We need a floor-standing sandblast cabinet for small garages and repair shops that strip rust and paint off parts. The operator stands at it with both hands on the work and has to see what they're doing. The blast has to start and stop without a hand, with less than 60 N of effort. Most parts go in from the side, up to 400 wide and 300 mm high. Some customers have a wall on the left and some on the right, so either end must work. Long pieces, up to 900 mm, need to be laid straight in. Parts weigh up to 80 kg. It should hold 20 kg of abrasive and keep reusing it without stopping for refills.

Closed up, it has to fit a bay 1.5 m wide, 1.1 m deep and 1.8 m high, not counting loose bits on the floor. Keep it under 130 kg empty so that two people and a pallet truck can place it. Customers have a 230 V socket and a compressor that gives 600 litres a minute at 6 bar and cuts out at 8.6 bar; the air connection is G3/8. Other people work in the same room and there's no duct to the outside, so the dust must stay in the machine and be caught there.

We'd make 3,000 a year. It's a middle-priced product: a one-man garage must be able to afford it, but it can't be a throwaway. We're a sheet-metal shop. There's no room for a welding fixture the size of the cabinet, and two people put it together with hand tools, so big press tools only where the numbers pay for them.

---

**Moving 20 kg of grit without a pressure pot**

The first choice is how the abrasive gets to the gun. A pressure pot blasts harder. But 20 kg at about 1.8 kg a litre needs 11 litres, and at 8.6 bar that is 95 bar-litres, past the 50 where pressure-vessel rules begin. It also stops for refilling. I take a suction gun: an air jet draws grit up a hose, and spent grit falls back to where it started.

The compressor sizes the jet. At 6 bar a 2.8 mm orifice passes about 510 l/min of free air. A 3.2 mm one would take (3.2/2.8)² × 510 = 666, more than the customer has. So the jet is 2.8 and the nozzle 6 mm. The nozzle is fired alumina. The jet is C45 steel, induction hardened where the grit strikes its tube. The gun body is gravity die-cast aluminium.

Grit must slide to one point. The hopper's front slopes 50° and its sides stand 22.5° off upright, but they end in a flat trough about 745 mm long, where grit would lie dead. Two inner chutes at 40° lead it to the drain. The space between them holds about 20 litres in its lowest 200 mm, so 20 kg lies far below the work floor. A strainer with 416 holes of 2.5 mm stands over the drain and keeps scale out of the 6 mm nozzle. Below it, a metering valve mixes in carrying air, set by a bleed screw.

**A box that is its own frame**

A welded cabinet would need the fixture we have no room for. I make the shell from flanged panels of 1.5 mm DC01 that bolt together with M6 screws and serrated nuts, bedded in sealant. One flat sheet forms the back of both chamber and hopper. In 2 mm these panels, about 48 kg, would gain a third, and the cabinet would go from an estimated 117 kg to about 133. So 1.5 mm it is, with 2 mm for the legs and their braces. The four legs are one tapered angle, pierced alike on both faces so that it fits any corner.

The chamber is 1,220 × 600 mm outside. The work floor is at 934 mm and the glove ports are centred at 1,068 mm, for someone standing. The front of the roof slopes at 36°, with a 570 × 250 mm window in it.

**Three ways in**

Each end gets a door over an opening 492 mm wide and 482 high, cut off at its upper front by the sloping roof. A 400 × 300 mm part still passes. The doors swing 177°, back beside the collector. At 6,000 a year, in two mirrored shapes, they are drawn for press tools: a 14 mm dish stiffens the skin and leaves a flat rim for the gasket. Whether the tools pay against folded doors has to be costed.

A 900 mm piece should not have to be threaded through a side door, so the whole sloping front lifts as a lid. A prop rod can be knocked away, and this lid weighs about 6.9 kg. Two gas struts hold it instead, and either must do so alone: a pair of 75 N would carry the lid together, but if one lost its gas, the other's 5 N·m would face about 8 from the weight. So each has 160 N. Open, it acts 67 mm from the hinge: 160 × 0.067 = 10.7 N·m. With the lid level, where its weight pulls hardest, one strut gives about 15.5 N·m against 13.5. In return, shutting the lid takes up to about 50 N at its front edge, and a hand must steady it while the latches come off, since it rises by itself. How far it sags at the other end on one strut is to be tested. Grit would ruin bare rods, so the struts have wipers and dust tubes.

**A floor that grit falls through**

The floor is 2 mm galvanised sheet with 14 mm holes, carried on seven channel ribs 38 mm deep. I size it for 100 kg. If one rib takes everything at mid-span, 981 N × 580 / 4 = 142 N·m on a section of about 790 mm³ gives 180 MPa, against a yield typically near 250. The ribs stand on two ledges: the folded top edge of the hopper's front, and an angle screwed to the rear wall. Both fall inward by 8°, so that the load bears close to the wall.

**Where the dust goes**

The collector is about 740 mm tall with its dust flap. On the roof it would reach 2.2 m. Beside the cabinet, its 290 mm cap would make the width about 1.6 m. Behind the rear wall it fits both limits, so it hangs there on four straps.

Air enters by two hooded 50 mm vents and leaves under a baffle. At an estimated 45 l/s through 318 × 79 mm it rises at 1.8 m/s, slow enough for good grit to drop back. A 1,200 W vacuum motor draws it through a pleated cartridge. A hand plunger knocks the dust into a cone with a flap. Motor and two 9 W lamps draw 1,218 W, or 5.3 A, behind an 8 A fuse.

**A foot on the air**

A pedal valve leaves both hands free and shuts when the foot lifts. An electric valve and foot switch would put mains or a power supply on a gritty floor, so the treadle lifts a poppet directly. Supply air sits above the 10 mm seat and helps to shut it: 78.5 mm² × 0.86 MPa = 67 N, plus about 14 N of spring. The stem is 32 mm from the pivot and the treadle's edge 115 mm, so the foot needs 81 × 32 / 115 = 23 N there, or 45 N halfway along. That holds if the washer seals at the bore. At its own 13 mm rim, 114 + 14 N would take 36 N, or 71 N halfway.

**Making and buying**

Most sheet pieces are laser-cut, folded and powder coated, which asks for straight bends with an inside radius of one sheet thickness. Screw seats are masked, so that bare metal earths the panels. The perforated floor and strainer go on the turret punch. Small clips and keepers are blanked. Cone and cap are spun. The window frame and glove rings are ABS mouldings with draft. The valve body is a brass forging, since it is bored from three sides and must have no porosity. Gaskets are cut on steel-rule dies. I buy the motor, cartridge, struts, hinges, latches, gloves, glass, regulator, lamps, switch and fittings.

**Putting it together**

Hopper plates and rear panel are bolted first, then the chutes slide in. Side frames, front panel, legs and braces follow, then the hatch with its metering valve. Next come glove rings, roof, strut brackets and the light box, wired on the bench. Doors go on, then collector and motor head. The floor is tilted in through an open door. Gloves, lid and struts come next, and regulator, pedal and gun last.

**Check against the brief**

- Bay: met. About 1,306 mm wide over the door strikes, 970 deep from regulator knob to plunger knob, and 1,622 high, inside 1,500 × 1,100 × 1,800. A door needs about 570 mm beside the cabinet while it swings, and the open lid reaches about 1,810 mm, just above the bay's height.
- Mass: I aimed at 102 kg; the pieces add up to about 117. Inside 130, to be weighed. A pallet truck lifts only to about 200 mm, and the braces are at 640: bearers for its forks must be added.
- Side loading, 400 × 300 mm from either end: met. Between the sloping edge, 300 mm up, and the rounded lower corner, 415 mm stays clear.
- Long pieces: met. There is 1,087 mm clear between the strut fittings, for 900.
- 80 kg parts: not shown yet, as DX51D guarantees no yield. In S250GD the ribs would pass, 180 MPa against 250. For the sheet between them I estimate 235 MPa with 100 kg on a foot 100 mm square; smaller feet need closer ribs or a board, which isn't in the model yet. This is to be tested, and so are the ledges with the load near one edge.
- 20 kg of abrasive, reused without stopping: capacity met; steady feed to be tested.
- Air: met at 6 bar, 510 of 600 l/min. At 8.6 bar the jet would take about 700, so the regulator must be turned down. The inlet is G3/8.
- Foot effort, under 60 N: met at the treadle's edge, 23 to 36 N. Halfway along it may miss, at 45 to 71 N before seal friction. The valve body needs a narrow raised seat round its 10 mm bore, still to be drawn and tested.
- 230 V socket: met, 5.3 A.
- Dust kept inside: missed with a door or the lid open, since the pedal still blows. With all three shut, to be tested: I expect about 150 Pa below room pressure while blasting. The cartridge's air returns to the room, so its dust class must be specified.
- Seeing the work: to be tested in dust, with the window and two lamps.
- No cabinet-sized welding fixture: met, since the shell is bolted. Assembly by two people with hand tools: to be tested.
- Price: not costed. Before release it must be, against a target that the buyer has still to give.

Weak spots still open: changing the filter means lifting the head 345 mm, to nearly 2 m, so the collector must hang lower or the buyer agree. The metering valve and gun body are unlined aluminium and will wear; in a cabinet that can't be a throwaway they need hard liners. The gravest would hold up the release by itself: there is no interlock, so the pedal blows with a door or the lid open, and grit and dust fly into the room. The cure is air valves at both doors and the lid that cut the pedal's supply unless all three are shut. The model that follows doesn't have them yet: their places, their hoses, their pressure loss at 510 l/min and their price have to be worked out.

design.py (build123d, millimetres) builds the pieces and their assembly, and ends with product, the parts list, where each made piece names the folder of its shop programs. Its other words: bodies: what moves as one, the first standing still; joins: how the copies of a body hold; joints: a tree, each at 0 in the pose drawn; after: joints that move first; stops: copies that meet at the end of a range; loops: pins that close a linkage; followers: pushed along until they touch; springs: their two ends; cables: drawn only; order: each copy with the way it comes from, and how far; show: about six seconds of the product at work; along: threaded on before the wire is fixed; carries: the load of its use; yearly: how many are made in a year; spec: the ratings, loads, sizes and flows of such a product; drives: what moves each axis; tools: tool points with their payload; harnesses: wires and cables with their ends, holds and runs, cut to length. Part 1 of 6:

FILE: design.py
"""Floor-standing suction blast cabinet with two side doors, lifting lid, pedal and dust collector."""
from collections import namedtuple
from math import acos, asin, atan2, copysign, cos, degrees, hypot, radians, sin, tan

from build123d import *


# Shell
WIDTH, DEPTH = 1220, 600
SIDE_X, WALL_Y = WIDTH / 2, DEPTH / 2
WAIST_Z, ROOF_Z = 888, 1490
SHEET = 1.5  # inside bend radii are one thickness throughout
SIDE_FLANGE, POST_FLANGE, SEAT_FLANGE = 30, 52, 22
WAIST_BOLT_Z, BOLT_INSET = 905, 17
LINER = 1  # the sheet of chutes, baffle and vent hoods
REAR_BOLT_Z, ROOF_BOLT_Y, CORNER_BOLT_Z = (1085, 1270, 1455), (70, 165, 260), 1252
ROOF_LIP, ROOF_LIP_BOLT_X, ROOF_LIP_BOLT_DROP, ROOF_RETURN = 26, (100, 300, 500), 15, 18
# The bolted seams and their corners are bedded in sealant. The screws' seats and the ledges are masked from the powder, so that every panel and the floor are earthed
FOAM, GLOVE_FOAM, FOAM_GAP = 5, 5.5, 3.7  # seals, free and squeezed. Those of lid and doors are soft EPDM foam, 4 kPa at this squeeze; the collector's are firmer
M6_HOLE, M5_HOLE, M4_HOLE, STUD_HOLE, RIVET_HOLE, GLAND_HOLE = 6.6, 5.5, 4.5, 4, 3.2, 16.2
CLINCH_STUD, WELD_STUD, WELD_STUD_FOOT, OVER_STUD = (6, 12), (6, 10), (7.5, 0.8), 8  # the last is the hole or slot that goes over an M6 stud

# Threads: major diameter, pitch, tapping drill. The ports are parallel pipe threads; the fittings have ISO 7-1 taper threads, which wedge in them
# with their hexagons standing off, and go in with anaerobic sealant, which seals and locks them at the angle that is set.
# The plunger's knob, the poppet's cup and the screws of collector cap and pedal valve go in with thread lock
Thread = namedtuple("Thread", "d pitch drill")
G1_8, G1_4, G3_8 = Thread(9.73, 0.907, 8.8), Thread(13.16, 1.337, 11.8), Thread(16.66, 1.337, 15.25)
G3_4, G1 = Thread(26.44, 1.814, 24.5), Thread(33.25, 2.309, 30.75)
PORT_DEPTH, GAUGE_PORT, MALE_LENGTH, STAND_OFF = 12.5, 8.5, 9, 2
RELIEF_DEPTH, RELIEF_WIDTH, TAP_RUNOUT = 0.8, 2, 2  # in pitches
DRILL_POINT, FACE_STOCK = 140, 1.5

# Hopper
PAN_Z, LEDGE_Z = 318, 920
LEDGE, LEDGE_FALL, LEDGE_SEAT = 20, 8, 4.5  # the ledges fall inward, so that the floor bears close to the wall
HOPPER_SLOPE, HOPPER_LEAN = 50, 22.5  # front plate from level, side plates from upright
HOPPER_FLANGE, HOPPER_RIM, HOPPER_BOLT_OUT = 26, 28, 16
HOPPER_BOLT_Z, HOPPER_REAR_BOLT_Z = [360 + 112 * k for k in range(5)], (350, 500)
PAN_FLANGE, PAN_BOLT_X, PAN_BOLT_UP, PAN_SEAM = 23, (-305, -155, 155, 305), 13, 0.5
DRAIN_Y, DRAIN = 240, (100, 80)
STRAINER, STRAINER_HOLE, STRAINER_PITCH, STRAINER_GRID = (84, 48, 42), 2.5, 4.5, (16, 8, 6)  # the holes are finer than the gun's 3 throat
CHUTE_SLOPE, CHUTE_Z, CHUTE_BOLT_Z, CHUTE_BOLT_Y = 40, 650, 665, (-40, 120)
CHUTE_FLANGE, CHUTE_EDGE_BOLT_Z, CHUTE_BOLT_IN, CHUTE_FOOT_BOLT_X, CHUTE_SLOT = 26, (390, 505, 620), 21, 99, 13
GROMMET_X, GROMMET_Z, GROMMET_HOLE = (330, 395), 616, 26
VENT_D, VENT_AT = 50, (-35, 36)
VENT_HOOD_AT, VENT_HOOD_TURN, VENT_HOOD_BOLTS = (-462, -128), 17.5, 146
VENT_HOOD, HOOD_FLANGE, REAR_VENT_AT = (126, 172, 26), 20, (-250, 1186)

# Work floor
FLOOR, FLOOR_SHEET = [size - 2 * (SHEET + LEDGE_SEAT) for size in (WIDTH, DEPTH)], 2
HOSE_NOTCH, HINGE_NOTCH, RIM_RELIEF = (116, 190), (14, 54), 5
FLOOR_HOLE, FLOOR_PITCH, FLOOR_MARGIN = 14, 22, 25
FLOOR_RIM = 14
FLOOR_Z = LEDGE_Z + FLOOR_RIM
RIB_PITCH, RIB_SHEET = 154, 1.2
RIB_X, RIB, RIB_NOSE, RIB_TAPER = [RIB_PITCH * k for k in range(-3, 4)], (28, FLOOR[1] - 4 * FLOOR_SHEET, 38), (15, 12.5), 100
EDGING_LENGTH, EDGING_GRIP, EDGING_WALL, EDGING_PINCH = 180, 10, 2, 0.4

# Stand
LEG_SHEET, LEG_Z, LEG_TOP, LEG_FOOT, FOOT_PLATE = 2, 918, 158, 80, 3
LEG_BOLTS = (BOLT_INSET + LEG_SHEET, 142)  # from the leg's corner
LEG_SLOT_Z, LEG_SLOTS = 808, (22, 48)
BRACE_Z, BRACE_BOLT, BRACKET_BOLTS = 657, 80, (38, 105)
BRACE = (22, 550, 32)

# Lid and window; s runs up the slope from the lid's front bend
LID_Y, LID_Z, LID_SLOPE, LID_SKIRT = -306.5, 1270, 36, 29
PIANO = dict(length=1216, width=14, sheet=1, radius=3, knuckles=39)
PIANO_ROOF_LEAF, PIANO_BOLT_Y, PIANO_BOLT_X = 26, 19, (-540, -270, 0, 270, 540)
WINDOW_S, WINDOW, WINDOW_FRAME, WINDOW_PANE = 197, (570, 250), (670, 338, 9.5), (606, 276, 4)
WINDOW_BOLTS = [(x, y) for x in (-247.5, -82.5, 82.5, 247.5) for y in (-155, 155)] + [(x, y) for x in (-321, 321) for y in (-95, 95)]
PANE_FOAM, PANE_GAP, FILM = 3, 2, 0.2
FRAME_WALL, FRAME_RIB, RING_WALL, DRAFT, SLEEVE_DRAFT, ROOT_R, PANE_PLAY = 3.5, 2.1, 3, 1.5, 0.7, 1.5, 2
LID_LAP, LID_LIP = 2.5, 24
LID_SEAM, SEAL_WIDTH, SEAL_TOP_WIDTH, SEAL_FRONT_S = 0.5, 18, 10, 6

# Gas struts: two of size 6/15 end the lid's travel, and either can hold it alone. Foot and head lie so far down the slope from the hinge, and under the shut lid's face
STRUT_X, STRUT_ENDS = 567, ((74, 46), (295, 24))
STRUT_LENGTH, STRUT_STROKE, STRUT_NEWTONS = 345, 140, 160
STRUT_ROD_D, STRUT_D, STRUT_WALL, STRUT_BARREL, STRUT_GUIDE, STRUT_PISTON, DUST_TUBE_D, DUST_TUBE_WALL = 6, 15, 1, 158, 10, 6, 19, 1.5
BALL_D, BALL_NECK, BALL_COLLAR, BALL_HEIGHT, BALL_SCREW = 10, 5, (10, 3), 11, 12.5  # DIN 71803 C10, M6
BALL_CUP_D, BALL_CUP, BALL_CUP_REACH = 16, (-7, 3.5), 20
STRUT_BRACKET_SHEET, STRUT_BRACKET_Y, STRUT_BRACKET_WEB, STRUT_EAR, STRUT_LUG, STRUT_LUG_SHEET = 3, (12, 50, 177), 18, 12, (90, 20), 2

# Toggle latches: y toward the keeper from the lever's pivot, z off the panel
LATCH_X = 435
LATCH_PIVOT_Z, LOOP_Y, LOOP_Z, LOOP_TIP, LOOP_WIRE, LOOP_WIDTH = 11, -18, 8.5, 27, 3.5, 30
LATCH_RIVET_Y, LATCH_OPEN, LATCH_SWING, LOOP_SLACK, LOOP_OPEN = (-8, -27), 62, 153, 41, 135
HOOK_Y, HOOK_WIDTH = LOOP_TIP - LOOP_WIRE / 2, 14

# Glove ports
PORT_X, PORT_Z = 173, 1068
RING_D, RING_BORE, RING_BOLT_CIRCLE, RING_SLEEVE, RING_EDGE_R = 234, 170, 206, 42, 4
SLEEVE_R, SLEEVE_LEAN, GLOVE_WALL, CUFF_STRETCH = RING_BORE / 2 + RING_WALL, RING_SLEEVE * tan(radians(SLEEVE_DRAFT)), 1.5, 0.5
CUFF_R = SLEEVE_R + GLOVE_WALL - CUFF_STRETCH
# Glove sections: depth, sideways, drop, half width, half height, depth of the folds
GLOVE_ROWS = [(10, 0, 0, CUFF_R, CUFF_R, 0), (46, 0, 0, CUFF_R, CUFF_R, 0), (68, 0, 5, 70, 66, 0.22), (112, 6, 20, 56, 48, 0.3), (200, 16, 56, 62, 50, 0.14),
              (280, 24, 86, 54, 40, 0.08), (350, 30, 104, 44, 28, 0), (400, 32, 110, 55, 23, 0), (450, 34, 114, 57, 19, 0)]
FINGERS = ((-34.5, 55), (-11.5, 72), (11.5, 78), (34.5, 70))

# Side doors
DOOR_FRONT, DOOR_REAR, DOOR_PEAK, DOOR_SLOPE, DOOR_BOTTOM, DOOR_TOP, DOOR_CORNER = -268, 266, 10, 39, 922, 1458, 58
DOOR_SHEET, DOOR_RIM, DOOR_DISH, DOOR_DISH_R, DOOR_GASKET, DOOR_FOAM, DOOR_LAP, SILL_Z = SHEET, 32, 14, 5, 25, 8, 21, 955
STIFFENER_ENDS, STIFFENER = ((92, 1398), (-135, 984)), (38, 12)
HINGE_Y, DOOR_HINGE = 272, dict(length=450, width=25, sheet=1.5, radius=4.5, knuckles=17)
HINGE_STUD_IN, HINGE_STUD_ALONG = 14, (-200, -100, 0, 100, 200)
DOOR_GAP = 2 * DOOR_HINGE["radius"] - DOOR_HINGE["sheet"] - DOOR_SHEET  # the gasket, squeezed by a quarter, and by the fixed leaf's thickness more along the hinge
DOOR_POSE, DOOR_OPEN = 82, 177
STOP_X, STOP_ARM, STOP_TIP, STOP_FLANGE, STOP_SHEET = 590, 150, 20, 38, 2
STOP_HOLES, STOP_HOLE_DROP, BUFFER, BUFFER_STUD = (25, 130), 21, (30, 15), 10
LEVER_Y, LEVER_Z, LEVER_SHEET, LEVER_WIDTH, LEVER_TONGUE = -259, 1119, 4, 22, 57
LEVER_JOG, LEVER_KNEE, LEVER_CRANK, LEVER_CRANK_ANGLE, LEVER_HANDLE = 7, 15, 26, 50, 124
LEVER_BACK, LEVER_SHUT, LEVER_FREE, LEVER_END = -14.5, 68, 155, 194.5  # from hanging
GRIP_LENGTH, GRIP_WALL, GRIP_STRETCH = 118, 2, 0.8
LEVER_STUD, LEVER_STUD_LENGTH, LEVER_PAD, WASHER, WAVE_WASHER, WAVE_GAP = 6, 18, (18, 70, 2), 1.6, 0.5, 0.7
STRIKE_SHEET, STRIKE_BOLT_X, STRIKE_Z, STRIKE_BORDER, STRIKE_BAR, STRIKE_WEDGE = 3, 570, (1077, 1154), 24, 12, 11

# Light box
LIGHT_LENGTH, LIGHT_HEIGHT, LIGHT_DEPTH, LIGHT_TOP, LIGHT_Y, LIGHT_SHEET = 730, 115, 170, 150, 157, 1
LIGHT_FLANGE, LIGHT_BOLT_X, LIGHT_BOLT_OUT = 20, (-280, 0, 280), 11
END_FLANGE, END_SCREW_IN, END_SCREW_UP, TAPPING_SCREW, TAPPING_PILOT = 20, 11, (30, 85), (4.2, 9.5), 3.3
LOUVRE, LOUVRE_X, LOUVRE_UP = (60, 10, 5), range(-185, 276, 115), (52, 72)
RATING_PLATE, RATING_PLATE_AT = (92, 58, 0.5), (307, 76)
FUSE_AT, FUSE_THREAD, FUSE_HOLE, FUSE_SHANK, FUSE_BODY, FUSE_PINS, FUSE_NUT = (-260, 40), (12, 1), 12.5, 10, 30, 8, (14, 3)
LAMP_OPENING, LAMP_PANE, PANE_CLIP_AT = (600, 90), (630, 116, 4), (200, 70)
LAMP_D, LAMP_LENGTH, LAMP_X, LAMP_Y, LAMP_DROP, LAMP_CLIP_X = 26, 500, 45, (-38, 18), 26, (-190, 190)
SWITCH_X, SWITCH_Z, SWITCH_CUTOUT, ROCKER_TILT = -329, 59, (22, 30), 12
GLAND_Y, GLAND_Z, GLAND_GRIP, JACKET_TAIL, COUPLER_AT = (-20, 25), 26, 8.5, 30, (-150, 125, 9)
TERMINAL_AT, TERMINAL_BLOCK, TERMINAL_FOOT, EARTH_AT, ROOF_EARTH_AT, RING_LUG = (-275, 10), (22, 34, 16), 3, (-330, 40), (-340, -66), 0.8
LOCK_WASHER_M4, LOCK_WASHER_M5 = (8, 4.3, 0.5), (10, 5.3, 0.6)  # DIN 6798 A, under the screws that carry the earth
SWITCH_BODY, SWITCH_PINS, SPADE, CLIP_SHEET, PLUG_AT, PLUG_R, PLUG_HEADING = 20, (11, 12), (0.8, 4.8, 8), 0.6, (-650, 440), 18.3, 119

# Dust collector: z from the rim of its shell
COLLECTOR_X, COLLECTOR_Z, COLLECTOR_R, COLLECTOR_SHEET = 356, 1430, 125, 1
CAP_R, CAP_TOP, CAP_SKIRT, CAP_LIP, CAP_BOLT_Z, POST_LENGTH = 140, 192, 62, 5, 147, 13.8
COLLECTOR_LENGTH, COLLECTOR_GAP, HEAD_TOP, POST_SPIGOT, SEAM_ANGLE = 400, 12, 184, 8, 115
POST_D, POST_SPIGOT_LENGTH, POST_THREAD = 11, 2, Thread(5, 0.8, 4.2)
COLLECTOR_Y = WALL_Y + COLLECTOR_GAP + COLLECTOR_R
STRAP_Z, STRAP_BOLT_X, STRAP_SHEET = (1108, 1258), 115, 2
STRAP_ANGLE, STRAP_TAB, STRAP_WIDTH = 55, 16, 36
INLET_D, INLET_LENGTH, INLET_Z, INLET_HOLE = 63.5, 32, 1350, 70
BAFFLE, BAFFLE_AT, BAFFLE_BOLTS = (320, 180, 80), (265, 1320), (340, 140)
DEFLECTOR, DEFLECTOR_R, DEFLECTOR_TAB = (80, 110), 88, (26, 34)  # the tabs lie between these angles from the inlet
RIM_BORE, RIM_SHEET, HEAD_GASKET_BORE = 226, 2, 220
CONE_SLOPE, CONE_R, CONE_MOUTH, CONE_LAP, SPUN_R = 60, 50, 70, 12, 3
DECK_SHEET, DECK_R, DECK_CORNER, DECK_SKIRT, DECK_EYE = 1.2, 127.5, 2.4, 20, 46
DECK_Z = FOAM_GAP + DECK_SHEET
MOTOR_D, MOTOR_SHROUD, MOTOR_FRAME_D, MOTOR_HEIGHT, MOTOR_FOOT = 140, 45, 86, 122, 20
MOTOR_RING, MOTOR_RING_GAP, MOTOR_BOLT_R, CLAMP_SHEET, SPACER_D, SPACER_WALL = 4, 2.75, 86, 2, 12, 2.5
MOTOR_Z, SPACER = DECK_Z + MOTOR_RING_GAP, MOTOR_SHROUD + 2 * MOTOR_RING_GAP
HEAD_GLAND_Z, HEAD_EARTH_AT, HEAD_LIFT = 105, (-66, -88), 345
MOTOR_EARTH_AT, MOTOR_EARTH_D, MOTOR_EARTH_TAPPED, MOTOR_EARTH_THREAD = (-30, 0, 116), 9, 6, Thread(4, 0.7, 3.3)
FILTER_D, FILTER_BORE, FILTER_LENGTH, FILTER_FLOOR, FILTER_SEAL, TIE_ROD = 150, 96, 300, 2, (124, 100), 310
FILTER_PLATE_D, FILTER_PLATE, ROD_SEAL, ROD_SEAL_GAP, WIDE_WASHER = 126, 3, (16, 5.5, 2), 1.7, (18, 6.4, WASHER)
SPIGOT_D, SPIGOT_LENGTH, BRIDGE_WIDTH, BRIDGE_SHEET = FILTER_BORE - 1, 25, 30, 4
PLUNGER_Z, PLUNGER_D, PLUNGER_STROKE, PLUNGER_PAD, PLUNGER_PAD_D = -200, 8, 21, 4, 19
PLUNGER_THREAD, PLUNGER_SCREW, KNOB_TAPPED = Thread(6, 1, 5), 10, 12
BUSH_D, BUSH_COLLAR_D, BUSH_LENGTH, BUSH_CUP, PLUNGER_KNOCK = 16, 20, 32, 13, 2
PLUNGER_SPRING = dict(wire=1.1, outer=12, active_coils=10, free_length=54, fitted_length=45)
PLUNGER_SHOULDER = BUSH_LENGTH + PLUNGER_SPRING["fitted_length"]
BUSH_RIM = PLUNGER_SHOULDER - PLUNGER_STROKE - PLUNGER_KNOCK

# Drain hatch and dust flap
FLAP_SHEET, HATCH_WIDTH, HATCH_OPEN, FLAP_OPEN, TONGUE_ROOT, TONGUE_TIP = 2, 130, 60, 141.5, 2.5, 6
HATCH_HINGE = dict(length=HATCH_WIDTH, width=32, sheet=1.5, radius=4, knuckles=5)
FLAP_HINGE = dict(length=36, width=28, sheet=1.5, radius=4, knuckles=3)
HATCH_BOLT_X = (-50, 0, 50)
FLAP_UNDER = -FOAM_GAP - FLAP_SHEET

# Metering valve: z from the top of its body, x along the branch
METER_Z, METER_TURN, METER_FLATS, METER_HEIGHT = 256, -33, 42, 72
PIPE_D, PIPE_BORE, PIPE_THREAD, PLUG_THREAD = 33.7, 27.3, 16, 12
BACK_NUT, BACK_NUT_THREAD = (41, 7), 11
BRANCH_Z, BRANCH_SLOPE, BRANCH_LENGTH, BRANCH_BORE = -30, 7, 100, 12
BLEED_X, BLEED_TOP, BLEED_HOLE_Z, BLEED_HOLE, BLEED_BOSS_D = 42, 6, -8, 5, 18
BLEED_THREAD, BLEED_LENGTH, BLEED_NECK, BLEED_HEAD_D, BLEED_HEAD, BLEED_TRAVEL = Thread(10, 1.5, 8.5), 30, 27, 22, 4, 6.4
BLEED_NUT = (16, 5)
BLEED_NUT_TRAVEL = BLEED_HOLE_Z + BLEED_NECK - BLEED_TOP - BLEED_NUT[1]
BLEED_DEPTH, BLEED_TAPPED, PIPE_TAPPED, PLUG_TAPPED = 41, 20, 20, 16.5

# Regulator
REGULATOR_X, REGULATOR_Y, REGULATOR_TILT, REGULATOR_BODY, BONNET_Z, KNOB_Z, KNOB_LENGTH = -416, -271, 45, 53, 15, 45, 32
NIPPLE_HEX, SOCKET_D, SOCKET_LENGTH, BRACKET_SHEET, BRACKET_WIDTH, ELBOW_REACH, ELBOW_DROP = 5.5, 24, 30, 3, 44, 18, 16
NIPPLE_SPAN = NIPPLE_HEX + 2 * STAND_OFF
HOSE_D, HOSE_BORE, TAIL_HEX, CLIP_WIDTH, CLIP_Z, CLIP_TURNS = 16, 10, 6, 9, 13.5, (-90, -90, 90, 90, 90, 0)
BARB_COLLAR, BARB_TEETH, BARB_LENGTH, BARB_BORE, AIR_BAR = 2, (10, 14, 18), 22, 8, 8.6

# Pedal: from the middle of its housing, on the floor
PEDAL_AT, PEDAL_TURN = (-52, -270), -5
PEDAL_BASE, PEDAL_BASE_Y, PEDAL_HOUSING, PEDAL_SHEET = (106, 238, 3), -62, (84, 108, 95), 2
PIN_D, PIN_HEAD, PIN_GROOVE, PIN_TIP = 6, (9, 2), (5, 0.75), 3  # the groove takes a DIN 6799 clip
PEDAL_PLAY = 0.5
PIN_GRIP = PEDAL_HOUSING[0] + PEDAL_PLAY
TREADLE_PIVOT, TREADLE_RISE, TREADLE_TILT, TREADLE_SHEET = (-32, 22), 17, 9, 3
TREADLE_FRONT, TREADLE_TAIL, TREADLE_NOSE, TREADLE_STOP_Y = 115, 50, 24, 6
TREADLE_LASH = 3  # degrees of free play between the shut valve and the back stop
VALVE_Z, VALVE_HALF, VALVE_BOLT_X = 66, 28, 20
VALVE_TOP = PEDAL_HOUSING[2] - PEDAL_SHEET - VALVE_Z
VALVE_BARREL_D, VALVE_PORT_D, VALVE_WEB = 28, 24, (51, 11)
VALVE_BOTTOM, SEAT_Z, SEAT_BORE, THROAT_Z, VALVE_CHAMBER, VALVE_WAY, VALVE_WAY_Z, VALVE_WAY_DEPTH = -21.5, 1, 10, -8, 17, 6, 4.5, 25
STEM_D, STEM_RING_Z, STEM_GROOVE, STEM_NECK, STEM_COLLAR = 6, -19.5, (4, 1.6), 5.5, (9, 1.5)
STEM_THREAD, STEM_SCREW, CUP_D, CUP_RIM, CUP_TOP, CUP_SPIGOT = Thread(4, 0.7, 3.3), 7, 15, 1, 5.5, (8, 5)
VALVE_BOLT_THREAD, VALVE_BOLT_TAPPED = Thread(4, 0.7, 3.3), 10
VALVE_CAP_THREAD, VALVE_CAP_LENGTH, VALVE_CAP_TAPPED = Thread(20, 1, 19), 9, 10
CAP_RING_SEAT, CAP_RING_GROOVE, CAP_RING_LAND = (20.4, 4), (18, 2.2), 1
RING_LEAD_ANGLE, CAP_RING_MOUTH, STEM_RING_MOUTH = 30, 21.6, 6.8  # lead-ins for the O-rings
VALVE_CAP_HEAD, VALVE_CAP_SLOT = (25, 3), (3, 1.5)
VALVE_SPRING = dict(wire=1.1, outer=11, active_coils=6, free_length=26, fitted_length=19.5)
SPRING_SEAT_Z, SPRING_POCKET = CUP_TOP + VALVE_SPRING["fitted_length"], VALVE_SPRING["outer"] + 1
SEAT_WASHER_D, SEAT_WASHER, SEAT_GAP, POPPET_LIFT = 13, 2, 1.7, 8.5
CUP_FLOOR = SEAT_Z + SEAT_GAP

# Gun: z forward from the back of its body, x toward the feed branch
GUN_AT, GUN_HEADING, GUN_DIP = (800, -277, 929), -38, 10
GUN_SWING_AT, GUN_SWING_LEAN, GUN_INSIDE, GUN_SWEEP = (540, -230, 929), 28, 112, 20
GUN_D, GUN_BODY, GUN_NOSE, NOSE_THREAD, NUT_D, NUT_DEPTH, NUT_FACE = 32, 80, 94, Thread(24, 1.5, 22.5), 31, 18, 3
FEED_Z, FEED_ANGLE, FEED_BOSS, FEED_BOSS_D, FEED_TUBE, FEED_D = 62, 25, 58, 22, 66, 16
FEED_THREAD, FEED_SCREW, FEED_TAPPED, FEED_BORE, MIXING_CHAMBER = Thread(14, 1.5, 12.5), 14, 17, 11, 13
NOZZLE_SEAT, NOZZLE_RING, NOZZLE_D, NOZZLE_PLAY, NOZZLE_LENGTH, NOZZLE_BORE, NUT_BORE = 72, 1.6, 16, 0.5, 27, 6, 12.5
JET_THREAD, JET_BACK, JET_HEAD, JET_FLATS = Thread(12, 1, 11), -25, 18, 19
JET_SCREW, JET_TAPPED, JET_PORT, JET_TUBE_D, JET_WAY, JET_BORE, JET_LAND, JET_TIP, JET_TIP_D = 18, 22, 11, 8, 5.5, 2.8, 27, 66, 5.8


# ---------------------------------------------------------------- modelling features

ON_BASE = (Align.CENTER, Align.CENTER, Align.MIN)
FLIP, OVER = Rot(180, 0, 0), Rot(0, 180, 0)


def sind(angle):
    return sin(radians(angle))


def cosd(angle):
    return cos(radians(angle))


def tand(angle):
    return tan(radians(angle))


def frame(origin, x, z):
    return Location(Plane(origin, x_dir=x, z_dir=z))


def spot(place, x=0, y=0, z=0):
    """A point of a placed piece, in the product."""
    return (place * Pos(x, y, z)).position


def way(place, x=0, y=0, z=1):
    """A direction of a placed piece, in the product."""
    return spot(place, x, y, z) - spot(place)


def flat(place, points):
    """Points of the product, in the plane of a placed panel."""
    return [tuple(spot(place.inverse(), *point))[:2] for point in points]


def left(place):
    """The place on the left side that answers to one on the right."""
    o, x, z = spot(place), way(place, 1, 0, 0), way(place)
    return frame((-o.X, o.Y, o.Z), (x.X, -x.Y, -x.Z), (-z.X, z.Y, z.Z))


def both(places):
    return [*places, *map(left, places)]


def contour(corners):
    """A closed wire through corners (x, y) or (x, y, radius)."""
    points, runs = [Vector(c[0], c[1]) for c in corners], []
    for k, (corner, point) in enumerate(zip(corners, points)):
        back, on = (points[k - 1] - point).normalized(), (points[(k + 1) % len(points)] - point).normalized()
        radius, half = corner[2] if len(corner) > 2 else 0, back.get_angle(on) / 2
        crown = point + (back + on).normalized() * (radius / sind(half) - radius) if radius else None
        runs.append((point + back * (radius / tand(half)), crown, point + on * (radius / tand(half))))
    edges = []
    for k, (start, crown, end) in enumerate(runs):
        if (start - runs[k - 1][2]).length > 1e-5:
            edges.append(Edge.make_line(runs[k - 1][2], start))
        if crown is not None:
            edges.append(Edge.make_three_point_arc(start, crown, end))
    return Wire(edges)


def inset(corners, by):
    """A counter-clockwise outline with its edges moved inward, all alike or each by its own amount; radii stay concentric."""
    amounts = by if isinstance(by, (list, tuple)) else [by] * len(corners)
    points, moved = [Vector(c[0], c[1]) for c in corners], []
    for k, point in enumerate(points):
        a, b = (point - points[k - 1]).normalized(), (points[(k + 1) % len(points)] - point).normalized()
        point = point + (b * amounts[k - 1] - a * amounts[k]) / a.cross(b).Z
        moved.append((point.X, point.Y, *(r - min(amounts[k - 1], amounts[k]) for r in corners[k][2:])))
    return moved


def oblong(width, height, radius=0, at=(0, 0)):
    return [(at[0] + a * width / 2, at[1] + b * height / 2, *([radius] if radius else [])) for a, b in ((-1, -1), (1, -1), (1, 1), (-1, 1))]


def symmetric(half):
    return [*half, *[(-x, *rest) for x, *rest in reversed(half)]]


def hexagon(flats, radius=0):
    return [(flats / 2 / cosd(30) * cosd(a), flats / 2 / cosd(30) * sind(a), radius) for a in range(0, 360, 60)]


def pad(corners, start, end, at=Location(), mode=Mode.ADD, taper=0):
    """Extrudes an outline between two heights."""
    with BuildSketch(Plane(at).offset(start)) as sketch:
        add(Face(contour(corners)))
    return extrude(sketch.sketch, amount=abs(end - start), dir=way(at) * (end - start), taper=taper, mode=mode)


def pocket(corners, start, end, at=Location(), taper=0):
    return pad(corners, start, end, at, Mode.SUBTRACT, taper)


def turned(profile, at=Location(), mode=Mode.ADD):
    """Revolves a profile of (r, z) or (r, z, radius) about z."""
    with BuildSketch(Plane(at * Location(Plane.XZ))) as sketch:
        add(Face(contour(profile)))
    return revolve(sketch.sketch, Axis(spot(at), way(at)), mode=mode)


def boss(diameter, start, end, *places, mode=Mode.ADD):
    with Locations(*[place * Pos(0, 0, (start + end) / 2) for place in places or [Location()]]):
        Cylinder(diameter / 2, abs(end - start), mode=mode)


def bore(diameter, start, end, *places):
    boss(diameter, start, end, *places, mode=Mode.SUBTRACT)


def drilled(diameter, depth, *places, point=DRILL_POINT):
    """Holes under z = 0 of their places, with the drill's point beyond the depth."""
    r = diameter / 2
    for place in places:
        turned([(0, 0), (r, 0), (r, -depth), (0, -depth - r * tand(90 - point / 2))], place, Mode.SUBTRACT)


def tapped(size, depth, *places, point=DRILL_POINT):
    drilled(size.drill, depth + TAP_RUNOUT * size.pitch, *places, point=point)
    bore(size.d, -depth, 0, *places)


def faced(diameter, *places):
    """Takes the stock off cast or forged faces."""
    bore(diameter, 0, 4 * FACE_STOCK, *places)


def male(size, tip, shoulder):
    """The profile of an outside thread, from its chamfered tip to its relief at the shoulder."""
    r, root, on = size.d / 2, size.d / 2 - RELIEF_DEPTH * size.pitch, copysign(size.pitch, shoulder - tip)
    return [(root, tip), (r, tip + RELIEF_DEPTH * on), (r, shoulder - RELIEF_WIDTH * on), (root, shoulder - RELIEF_WIDTH * on), (root, shoulder)]


def crowned(diameter, z, sense=1):
    """The profile of a cast or forged end, from its rim to the axis: stock for facing, and a cone for draft."""
    return [(diameter / 2, z + sense * FACE_STOCK, FACE_STOCK), (0, z + sense * (FACE_STOCK + diameter / 2 * tand(7)))]


def blend(builder, radius):
    """Fillets the seam that the last feature made."""
    fillet(builder.edges(Select.NEW), radius)


def strip(path, sheet, radius=None):
    """The section of a folded sheet that lies on the left of a path."""
    points = [Vector(*point) for point in path]
    runs = [(b - a).normalized() for a, b in zip(points, points[1:])]
    near, far, inner = [], [], radius or sheet
    for point, a, b in zip(points, [runs[0], *runs], [*runs, runs[-1]]):
        turn, other = a.cross(b).Z, point + Vector(-a.Y - b.Y, a.X + b.X) * (sheet / (1 + a.dot(b)))
        radii = (0, 0) if abs(turn) < 1e-6 else (inner + sheet, inner) if turn > 0 else (inner, inner + sheet)
        near.append((point.X, point.Y, radii[0]))
        far.append((other.X, other.Y, radii[1]))
    return near + far[::-1]


def setback(angle, sheet):
    return (2 if angle > 0 else 1) * sheet * tand(abs(angle) / 2)


def panel(corners, sheet, flanges):
    """A sheet under z = 0 with edge flanges: {edge: ([(angle, length), ...], trim at its start, trim at its end)}. A positive angle folds down."""
    backs = [setback(flanges[k][0][0][0], sheet) if k in flanges else 0 for k in range(len(corners))]
    base = inset(corners, backs)
    pad(base, -sheet, 0)
    for k, (legs, trim_start, trim_end) in flanges.items():
        a, b = Vector(*base[k][:2]), Vector(*base[(k + 1) % len(base)][:2])
        path, heading = [(0, 0), (backs[k], 0)], 0
        for angle, length in legs:
            heading += angle
            path.append((path[-1][0] + length * cosd(heading), path[-1][1] + length * sind(heading)))
        pad(strip(path, sheet), trim_start, (b - a).length - trim_end, frame(a, (b - a).cross(Vector(0, 0, 1)), b - a))


def duct(width, length, depth):
    """A hood with a flange on each side for its wall, shut toward +y and open toward -y."""
    wall = [(90, depth - LINER), (-90, HOOD_FLANGE)]
    panel(oblong(width, length), LINER, {1: (wall, 0, 0.5), 2: ([(90, depth - 0.5)], 0.5, 0.5), 3: (wall, 0.5, 0)})


def bolt_holes(place, table, *groups, diameter=M6_HOLE):
    """The holes of the named rows of fasteners, in a piece that stands at place."""
    rows = [fastener for group in groups for fastener in table[group]]
    bore(diameter, -max(grip for _, grip in rows) - 1, 1, *[place.inverse() * head for head, _ in rows])


def stud_seats(place, group):
    """The holes that a row of self-clinching studs is pressed into."""
    bore(CLINCH_STUD[0], 0, SHEET, *[place.inverse() * stud for stud in heads(CLINCH_STUDS, group)])


def row(places, grip):
    return [(place, grip) for place in places]


ALONG_X = frame((0, 0, 0), (0, 1, 0), (1, 0, 0))  # sketch in (y, z)
ALONG_Y = frame((0, 0, 0), (1, 0, 0), (0, -1, 0))  # sketch in (x, z), heights toward -y


# ---------------------------------------------------------------- layout

SIDES = ("right", "left")
INNER_X, INNER_Y = SIDE_X - SHEET, WALL_Y - SHEET


def hopper_x(z, inside=0):
    """The hopper's side at a height, so far inside its outer face."""
    return INNER_X - (WAIST_Z - z) * tand(HOPPER_LEAN) - inside / cosd(HOPPER_LEAN)


def hopper_y(z, inside=0):
    """The hopper's front at a height, so far inside its outer face."""
    return -INNER_Y + (WAIST_Z - z) / tand(HOPPER_SLOPE) + inside / sind(HOPPER_SLOPE)


def chute_x(z):
    """The chute's underside at a height."""
    return hopper_x(CHUTE_Z, SHEET) - (CHUTE_Z - z) / tand(CHUTE_SLOPE)


def seat_z(y):
    """The flanges on which the lid closes."""
    return LID_Z + (y - LID_Y) * tand(LID_SLOPE) - (SHEET + FOAM_GAP) / cosd(LID_SLOPE)


def tongue_reach(slope):
    """How far past the end of a sloping wall the tongue of its flap lies."""
    return (-FLAP_UNDER - TONGUE_ROOT * cosd(slope)) / sind(slope)


def flap_latch(half, slope):
    """The latch on a wall that ends half in front of a flap's middle."""
    return frame((0, -half, 0), (-1, 0, 0), (0, -sind(slope), -cosd(slope))) * Pos(0, tongue_reach(slope) - HOOK_Y)


def flap_axis(half, slope, radius):
    """The hinge between a flap's underside and a wall that ends half behind its middle."""
    z = FLAP_UNDER - radius
    return Pos(0, half + (radius + z * cosd(slope)) / sind(slope), z)


HOPPER_LIP, LEDGE_FOLD, PANEL_HALF = LEDGE_Z - WAIST_Z + LEDGE_SEAT * tand(LEDGE_FALL), (90 + LEDGE_FALL, LEDGE), SIDE_X - LEG_SHEET
HOPPER_EDGE = [(hopper_x(PAN_Z) + HOPPER_RIM, PAN_Z), (PANEL_HALF, WAIST_Z - (HOPPER_RIM + INNER_X - PANEL_HALF) / tand(HOPPER_LEAN))]

# Panels: z = 0 is the outer face, z points outward
FRONT = frame((0, -WALL_Y, WAIST_Z), (1, 0, 0), (0, -1, 0))
REAR = frame((0, WALL_Y, WAIST_Z), (-1, 0, 0), (0, 1, 0))
SIDE = frame((SIDE_X, 0, WAIST_Z), (0, 1, 0), (1, 0, 0))
ROOF = Pos(0, LIGHT_Y, ROOF_Z)
ROOF_EDGE_Y = (ROOF_Z - seat_z(0)) / tand(LID_SLOPE)
HOPPER_FRONT = frame((0, -INNER_Y, WAIST_Z), (1, 0, 0), (0, -sind(HOPPER_SLOPE), -cosd(HOPPER_SLOPE)))
REAR_LEDGE = REAR * Pos(0, 0, -SHEET)
HOPPER_SIDE = frame((INNER_X, 0, WAIST_Z), (0, 1, 0), (cosd(HOPPER_LEAN), 0, -sind(HOPPER_LEAN)))
PAN = Pos(0, DRAIN_Y, PAN_Z) * FLIP
CHUTE = frame((chute_x(CHUTE_Z), 0, CHUTE_Z), (0, 1, 0), (sind(CHUTE_SLOPE), 0, -cosd(CHUTE_SLOPE)))
VENT = HOPPER_FRONT * Pos(*VENT_HOOD_AT) * Rot(0, 0, VENT_HOOD_TURN)


def on_front(x, z, out=0):
    return FRONT * Pos(x, z - WAIST_Z, out)


def on_rear(x, z, out=0):
    return REAR * Pos(-x, z - WAIST_Z, out)


def on_side(y, z, out=0):
    return SIDE * Pos(y, z - WAIST_Z, out)


def on_hopper_front(x, z):
    return HOPPER_FRONT * Pos(x, (z - WAIST_Z) / sind(HOPPER_SLOPE))


def on_hopper_side(y, z):
    return HOPPER_SIDE * Pos(y, (z - WAIST_Z) / cosd(HOPPER_LEAN))


LEG_X, LEG_Y = SIDE_X + LEG_SHEET, WALL_Y + LEG_SHEET
LEGS = [Pos(x, y) * Rot(0, 0, 90 * k) for k, (x, y) in enumerate(oblong(2 * LEG_X, 2 * LEG_Y))]
PORTS = both([on_front(PORT_X, PORT_Z)])
REAR_VENT = on_rear(*REAR_VENT_AT)
VENT_HOODS = [vent * Pos(0, 0, -SHEET - VENT_HOOD[2]) * OVER for vent in (VENT, REAR_VENT)]
BAFFLE_PLACE = on_rear(*BAFFLE_AT, -SHEET - BAFFLE[2]) * OVER
GROMMETS = [on_hopper_front(x, GROMMET_Z) for x in GROMMET_X]
NOTCH_X, NOTCH_Y = FLOOR[0] / 2 - HOSE_NOTCH[0], HOSE_NOTCH[1] - FLOOR[1] / 2
STEP_X, STEP_Y = (size / 2 - notch for size, notch in zip(FLOOR, HINGE_NOTCH))
EDGING = frame((NOTCH_X, NOTCH_Y - EDGING_LENGTH / 2, FLOOR_Z - FLOOR_SHEET / 2), (0, 0, 1), (0, 1, 0))
EDGING_SECTION = symmetric([(FLOOR_SHEET / 2 - EDGING_PINCH, 0), (FLOOR_SHEET / 2 - EDGING_PINCH, -EDGING_GRIP),
                            (FLOOR_SHEET / 2 + EDGING_WALL, -EDGING_GRIP), (FLOOR_SHEET / 2 + EDGING_WALL, EDGING_WALL / 2), ((FLOOR_SHEET + EDGING_WALL) / 2, EDGING_WALL)])

LID = Pos(0, LID_Y, LID_Z) * Rot(LID_SLOPE, 0, 0)
PIANO_RISE = PIANO["radius"] - PIANO["sheet"] - SHEET
PIANO_S = (ROOF_Z + PIANO["radius"] - LID_Z - PIANO_RISE * cosd(LID_SLOPE)) / sind(LID_SLOPE)
LID_AXIS = Pos(spot(LID, 0, PIANO_S, PIANO_RISE))
LID_WINDOW = LID * Pos(0, WINDOW_S)
SEAL_TOP_S = PIANO_S - PIANO["width"]


def strut_spread(length):
    """The angle at the lid's hinge between the ends of a strut that is so long."""
    foot, head = (hypot(down, under + PIANO_RISE) for down, under in STRUT_ENDS)
    return degrees(acos((foot ** 2 + head ** 2 - length ** 2) / (2 * foot * head)))


STRUT_FOOT, STRUT_HEAD = (spot(LID, STRUT_X, PIANO_S - down, -under) for down, under in STRUT_ENDS)
STRUT_LINE = STRUT_HEAD - STRUT_FOOT
STRUT_SHUT = STRUT_LINE.length
STRUTS = both([frame(STRUT_FOOT, Vector(1, 0, 0).cross(STRUT_LINE), STRUT_LINE)])
FOOT_SEAT, HEAD_SEAT = (Pos(ball) * ALONG_X * Rot(0, 0, lean) * Pos(0, 0, -BALL_HEIGHT) for ball, lean in ((STRUT_FOOT, 0), (STRUT_HEAD, LID_SLOPE)))
LID_OPEN = strut_spread(STRUT_LENGTH) - strut_spread(STRUT_SHUT)

DOOR_OUTLINE = [(y, z - WAIST_Z, DOOR_CORNER) for y, z in ((DOOR_FRONT, DOOR_BOTTOM), (DOOR_REAR, DOOR_BOTTOM), (DOOR_REAR, DOOR_TOP), (DOOR_PEAK, DOOR_TOP),
                                                           (DOOR_FRONT, DOOR_TOP - (DOOR_PEAK - DOOR_FRONT) * tand(DOOR_SLOPE)))]
DOOR_AXIS = Pos(SIDE_X + DOOR_HINGE["radius"], HINGE_Y, (DOOR_BOTTOM + DOOR_TOP) / 2)
DOOR_SWING = DOOR_AXIS * Rot(0, 0, DOOR_POSE) * DOOR_AXIS.inverse()
FRAME_LEAF = DOOR_AXIS * frame((0, 0, 0), (0, 0, 1), (1, 0, 0))
DOOR_SHUT = SIDE * Pos(0, 0, DOOR_GAP)
DOOR_STOP = Pos(STOP_X, WALL_Y, spot(DOOR_AXIS).Z + STOP_HOLE_DROP)
BUFFERS = both([DOOR_STOP * ALONG_X * Pos(STOP_HOLES[1], -STOP_HOLE_DROP)])
LEVER_PIVOT = on_side(LEVER_Y, LEVER_Z, DOOR_GAP)
LEVER_SEAT = LEVER_PIVOT * Pos(0, 0, DOOR_SHEET + LEVER_PAD[2])
GRIP_OUTSIDE, GRIP_INSIDE = oblong(LEVER_WIDTH + 2 * GRIP_WALL, LEVER_SHEET + 2 * GRIP_WALL, 3), oblong(LEVER_WIDTH - GRIP_STRETCH, LEVER_SHEET - GRIP_STRETCH)
STIFFENER_TOP, STIFFENER_FOOT = (spot(on_side(y, z, DOOR_GAP + DOOR_DISH)) for y, z in STIFFENER_ENDS)


def on_doors(place):
    return [DOOR_SWING * place, left(place)]


DOOR_LEAVES = on_doors(FRAME_LEAF * FLIP)

LIGHT_CEILING = ROOF * Pos(0, 0, LIGHT_HEIGHT - LIGHT_SHEET)
LAMPS = [LIGHT_CEILING * Pos(LAMP_X, y, -LAMP_DROP) for y in LAMP_Y]
LAMP_CLIPS = [LIGHT_CEILING * Pos(LAMP_X + x, y) * FLIP for y in LAMP_Y for x in LAMP_CLIP_X]
TERMINAL, EARTH = (LIGHT_CEILING * Pos(*at) * FLIP for at in (TERMINAL_AT, EARTH_AT))
ROOF_EARTH = ROOF * Pos(*ROOF_EARTH_AT)
LIGHT_STUDS = [*LAMP_CLIPS, TERMINAL, EARTH]
LIGHT_END = ROOF * Pos(LIGHT_LENGTH / 2, 0) * ALONG_X
LIGHT_SECTION = [(-LIGHT_DEPTH / 2, 0), (LIGHT_DEPTH / 2, 0), (LIGHT_TOP - LIGHT_DEPTH / 2, LIGHT_HEIGHT), (-LIGHT_DEPTH / 2, LIGHT_HEIGHT)]
LIGHT_FRONT = ROOF * Pos(0, -LIGHT_DEPTH / 2) * ALONG_Y
LIGHT_BACK = ROOF * frame((0, LIGHT_DEPTH / 2, 0), (-1, 0, 0), (0, LIGHT_HEIGHT, LIGHT_DEPTH - LIGHT_TOP))
LOUVRES = [LIGHT_BACK * Pos(-x, up) for up in LOUVRE_UP for x in LOUVRE_X]
END_SCREW_X = LIGHT_LENGTH / 2 - END_SCREW_IN
END_SCREWS = [ROOF * Pos(END_SCREW_X, (LIGHT_TOP - LIGHT_DEPTH) / 2, LIGHT_HEIGHT), *[LIGHT_BACK * Pos(-END_SCREW_X, up) for up in END_SCREW_UP]]
SWITCH, FUSE = LIGHT_FRONT * Pos(SWITCH_X, SWITCH_Z), LIGHT_BACK * Pos(-FUSE_AT[0], FUSE_AT[1])
PLUG = Pos(*PLUG_AT, PLUG_R) * Rot(0, 0, PLUG_HEADING) * Rot(0, 90, 0)
PANE_CLIPS = [ROOF * Rot(0, 0, turn) * Pos(side * PANE_CLIP_AT[0], PANE_CLIP_AT[1]) for turn in (0, 180) for side in (-1, 1)]

COLLECTOR = Pos(COLLECTOR_X, COLLECTOR_Y, COLLECTOR_Z)


def on_collector(angle, z, radius=COLLECTOR_R):
    return COLLECTOR * Rot(0, 0, angle) * Pos(radius, 0, z) * ALONG_X


CONE_KNEE = -COLLECTOR_LENGTH - 3
CONE_Z = CONE_KNEE - (COLLECTOR_R + COLLECTOR_SHEET - CONE_R) * tand(CONE_SLOPE)
CONE_OUTSIDE = [(CONE_MOUTH / 2, 0), (CONE_R, 0), *[(COLLECTOR_R + COLLECTOR_SHEET, z - CONE_Z) for z in (CONE_KNEE, CONE_LAP - COLLECTOR_LENGTH)]]
CAP_OUTSIDE = [(CAP_R + CAP_LIP, CAP_TOP - CAP_SKIRT), (CAP_R, CAP_TOP - CAP_SKIRT), (CAP_R, CAP_TOP), (0, CAP_TOP)]
CAP_POSTS = [on_collector(angle, CAP_BOLT_Z) for angle in range(45, 360, 90)]
MOTOR_BOLTS = [Rot(0, 0, angle) * Pos(MOTOR_BOLT_R, 0) for angle in (90, 210, 330)]
STRAPS = [on_rear(COLLECTOR_X, z) * Rot(0, 0, turn) * Pos(STRAP_BOLT_X, 0) for turn in (0, 180) for z in STRAP_Z]
HEAD_EARTH, MOTOR_EARTH = COLLECTOR * Pos(*HEAD_EARTH_AT, DECK_Z), COLLECTOR * Pos(0, 0, MOTOR_Z) * Pos(MOTOR_EARTH_AT)
FILTER_CLAMP = COLLECTOR * Pos(0, 0, -FILTER_LENGTH - FOAM_GAP) * FLIP
PLUNGER = on_collector(90, PLUNGER_Z, FILTER_D / 2 + PLUNGER_STROKE + PLUNGER_PAD)
GLANDS = [*[left(LIGHT_END * Pos(y, GLAND_Z)) for y in GLAND_Y], on_collector(180, HEAD_GLAND_Z)]

HATCH = Pos(0, DRAIN_Y, PAN_Z)
HATCH_FRONT, HATCH_REAR = DRAIN_Y - hopper_y(PAN_Z), WALL_Y - DRAIN_Y
HATCH_AXIS = HATCH * flap_axis(HATCH_REAR, 90, HATCH_HINGE["radius"])
HATCH_LEAF = HATCH_AXIS * Rot(90, 0, 0) * OVER
FLAP = COLLECTOR * Pos(0, 0, CONE_Z) * Rot(0, 0, 180)
FLAP_AXIS = FLAP * flap_axis(CONE_R, CONE_SLOPE, FLAP_HINGE["radius"])

LATCHES = {
    "right lid latch": on_front(LATCH_X, LID_Z - LID_SKIRT - SHEET - HOOK_Y),
    "left lid latch": on_front(-LATCH_X, LID_Z - LID_SKIRT - SHEET - HOOK_Y),
    "hatch latch": HATCH * flap_latch(HATCH_FRONT, HOPPER_SLOPE),
    "flap latch": FLAP * flap_latch(CONE_R, CONE_SLOPE),
    "right head latch": on_collector(0, -DECK_SKIRT - HOOK_Y),
    "left head latch": on_collector(180, -DECK_SKIRT - HOOK_Y),
}
LID_LATCHES, HEAD_LATCHES = ([f"{side} {what} latch" for side in SIDES] for what in ("lid", "head"))
KEEPERS = [LATCHES[name] * Pos(0, HOOK_Y, out) for names, out in ((LID_LATCHES, -LID_Y - WALL_Y - 2 * SHEET), (HEAD_LATCHES, DECK_R + DECK_SHEET - COLLECTOR_R)) for name in names]

METER = Pos(0, DRAIN_Y, METER_Z) * Rot(0, 0, METER_TURN)
BRANCH = Pos(0, 0, BRANCH_Z) * Rot(0, 90 + BRANCH_SLOPE, 0)
BRANCH_PORT, PLUG_PORT, BLEED_PORT = BRANCH * Pos(0, 0, BRANCH_LENGTH), Pos(0, 0, -METER_HEIGHT) * FLIP, Pos(BLEED_X, 0, BLEED_TOP)

AIR_LINE = Pos(REGULATOR_X, REGULATOR_Y, BRACE_Z)
REGULATOR = AIR_LINE * Rot(180 - REGULATOR_TILT, 0, 0)
BONNET_SCREWS = [Pos(*at) for at in oblong(REGULATOR_BODY - 12, REGULATOR_BODY - 12)]
SOCKET = AIR_LINE * Pos(-REGULATOR_BODY / 2 - NIPPLE_SPAN, 0) * Rot(0, -90, 0)
ELBOW = AIR_LINE * Pos(REGULATOR_BODY / 2, 0)
ELBOW_BARB = Pos(ELBOW_REACH, 0, -ELBOW_DROP) * FLIP
BRACKET = Pos(spot(SOCKET).X, -WALL_Y, BRACE_Z)

PEDAL = Pos(*PEDAL_AT) * Rot(0, 0, PEDAL_TURN)
TREADLE = PEDAL * Pos(0, *TREADLE_PIVOT) * Rot(-TREADLE_TILT, 0, 0)
TREADLE_TRAVEL = TREADLE_TILT + degrees(asin((TREADLE_PIVOT[1] - PEDAL_BASE[2]) / hypot(TREADLE_FRONT, TREADLE_NOSE - TREADLE_RISE)) - atan2(TREADLE_NOSE - TREADLE_RISE, TREADLE_FRONT))
VALVE = PEDAL * Pos(0, 0, VALVE_Z)
VALVE_PORTS = [Rot(0, turn, 0) * Pos(0, 0, VALVE_HALF) for turn in (-90, 90)]
VALVE_CROWN, VALVE_FOOT = Pos(0, 0, VALVE_TOP), Pos(0, 0, VALVE_BOTTOM) * FLIP
VALVE_GUIDE = Pos(0, 0, THROAT_Z - (SEAT_BORE - STEM_RING_MOUTH) / 2 / tand(DRILL_POINT / 2))
VALVE_BOLTS = [VALVE_CROWN * Pos(x, 0) for x in (-VALVE_BOLT_X, VALVE_BOLT_X)]

def treadle_z(y, above, tilt=TREADLE_TILT):
    """The height of a point that lies so far above the treadle's top. At rest, the treadle's own weight lays its tail against the shut valve's stem."""
    return TREADLE_PIVOT[1] + (TREADLE_RISE + above) / cosd(tilt) - (y - TREADLE_PIVOT[0]) * tand(tilt)


TREADLE_STOP = (TREADLE_STOP_Y, treadle_z(TREADLE_STOP_Y, -TREADLE_SHEET - PIN_D / 2, TREADLE_TILT + TREADLE_LASH))
PEDAL_PINS = [Pos(PIN_GRIP / 2, y, z) * ALONG_X for y, z in (TREADLE_PIVOT, TREADLE_STOP)]

GUN = Pos(*GUN_AT) * Rot(0, 0, GUN_HEADING) * Rot(0, 90 + GUN_DIP, 0) * Rot(0, 0, 180)
FEED = Pos(0, 0, FEED_Z) * Rot(0, 180 - FEED_ANGLE, 0)
FEED_PORT = FEED * Pos(0, 0, FEED_BOSS)

TAILS = [*[VALVE * port for port in VALVE_PORTS], METER * BRANCH_PORT]
GUN_TAIL = GUN * Pos(0, 0, JET_BACK) * FLIP
TAIL_BARB = Pos(0, 0, STAND_OFF + TAIL_HEX)
AIR_BARBS = {"regulator": ELBOW * ELBOW_BARB, "pedal in": TAILS[0] * TAIL_BARB, "pedal out": TAILS[1] * TAIL_BARB, "jet": GUN_TAIL * TAIL_BARB}
ABRASIVE_BARBS = {"meter": TAILS[2] * TAIL_BARB, "feed": GUN * FEED_PORT * Pos(0, 0, FEED_TUBE)}
BARBS = {**AIR_BARBS, **ABRASIVE_BARBS}
HOSE_CLIPS = [place * Pos(0, 0, CLIP_Z) * Rot(0, 0, turn) for place, turn in zip(BARBS.values(), CLIP_TURNS)]

# Rows of fasteners: (the face under the head, z outward; the thickness that is gripped)
M6 = {
    "hopper front": row(both([on_hopper_front(hopper_x(z) + HOPPER_BOLT_OUT, z) for z in HOPPER_BOLT_Z]), 2 * SHEET),
    "hopper rear": row(both([on_rear(hopper_x(z) + HOPPER_BOLT_OUT, z) for z in HOPPER_REAR_BOLT_Z]), 2 * SHEET),
    "rear legs": row(both([on_rear(hopper_x(z) + HOPPER_BOLT_OUT, z, LEG_SHEET) for z in (BRACE_Z, LEG_SLOT_Z)]), LEG_SHEET + 2 * SHEET),
    "pan front": row([on_hopper_front(x, PAN_Z + PAN_BOLT_UP * sind(HOPPER_SLOPE)) for x in PAN_BOLT_X], 2 * SHEET),
    "pan rear": row([on_rear(x, PAN_Z + PAN_BOLT_UP) for x in PAN_BOLT_X], 2 * SHEET),
    "pan ends": row(both([on_hopper_side(DRAIN_Y, PAN_Z + PAN_BOLT_UP)]), 2 * SHEET),
    "hatch hinge": row([on_rear(x, PAN_Z + PAN_BOLT_UP, SHEET) for x in HATCH_BOLT_X], 3 * SHEET),
    "chutes": row(both([on_hopper_side(y, CHUTE_BOLT_Z) for y in CHUTE_BOLT_Y]), SHEET + LINER),
    "chute rear": row(both([on_rear(chute_x(z) - CHUTE_BOLT_IN, z) for z in CHUTE_EDGE_BOLT_Z]), SHEET + LINER),
    "chute feet": row(both([PAN * Pos(CHUTE_FOOT_BOLT_X, 0)]), SHEET + LINER),
    **{name: row([vent * Pos(*at) for at in oblong(VENT_HOOD_BOLTS, VENT_HOOD_BOLTS)], SHEET + LINER) for name, vent in (("vent hood", VENT), ("rear vent hood", REAR_VENT))},
    "waist": row([on_front(0, WAIST_BOLT_Z), on_rear(0, WAIST_BOLT_Z), *both([on_side(0, WAIST_BOLT_Z)])], 2 * SHEET),
    "corners": row(both([on_rear(SIDE_X - BOLT_INSET, z) for z in REAR_BOLT_Z]), 2 * SHEET),
    "legs": row(both([*[wall(LEG_X - at, WAIST_BOLT_Z, LEG_SHEET) for wall in (on_front, on_rear) for at in LEG_BOLTS],
                      *[on_side(end * (LEG_Y - at), WAIST_BOLT_Z, LEG_SHEET) for end in (-1, 1) for at in LEG_BOLTS]]), LEG_SHEET + 2 * SHEET),
    "braces": row(both([on_side(end * (LEG_Y - BRACE_BOLT), BRACE_Z, LEG_SHEET) for end in (-1, 1)]), 2 * LEG_SHEET),
    "bracket": row([on_front(at - LEG_X, BRACE_Z, LEG_SHEET) for at in BRACKET_BOLTS], LEG_SHEET + BRACKET_SHEET),
    "roof": row(both([Pos(SIDE_X - BOLT_INSET, ROOF_BOLT_Y[2], ROOF_Z)]), 2 * SHEET),
    "roof lip": row(both([on_rear(x, ROOF_Z - ROOF_LIP_BOLT_DROP, SHEET) for x in ROOF_LIP_BOLT_X]), 2 * SHEET),
    "lid hinge": row([LID_AXIS * Pos(x, PIANO_BOLT_Y, PIANO["sheet"] - PIANO["radius"]) for x in PIANO_BOLT_X], PIANO["sheet"] + SHEET),
    "strikes": row(both([on_front(STRIKE_BOLT_X, z, STRIKE_SHEET) for z in STRIKE_Z]), STRIKE_SHEET + 2 * SHEET),
    "door stops": row(both([on_rear(STOP_X - at, spot(DOOR_AXIS).Z, -SHEET) * FLIP for at in STOP_HOLES]), STOP_SHEET + SHEET),
    "strut brackets": row(both([Pos(SIDE_X - BOLT_INSET, y, ROOF_Z) for y in ROOF_BOLT_Y[:2]]), 2 * SHEET + STRUT_BRACKET_SHEET),
    "front corners": row(both([on_front(SIDE_X - BOLT_INSET, CORNER_BOLT_Z)]), 2 * SHEET),
}
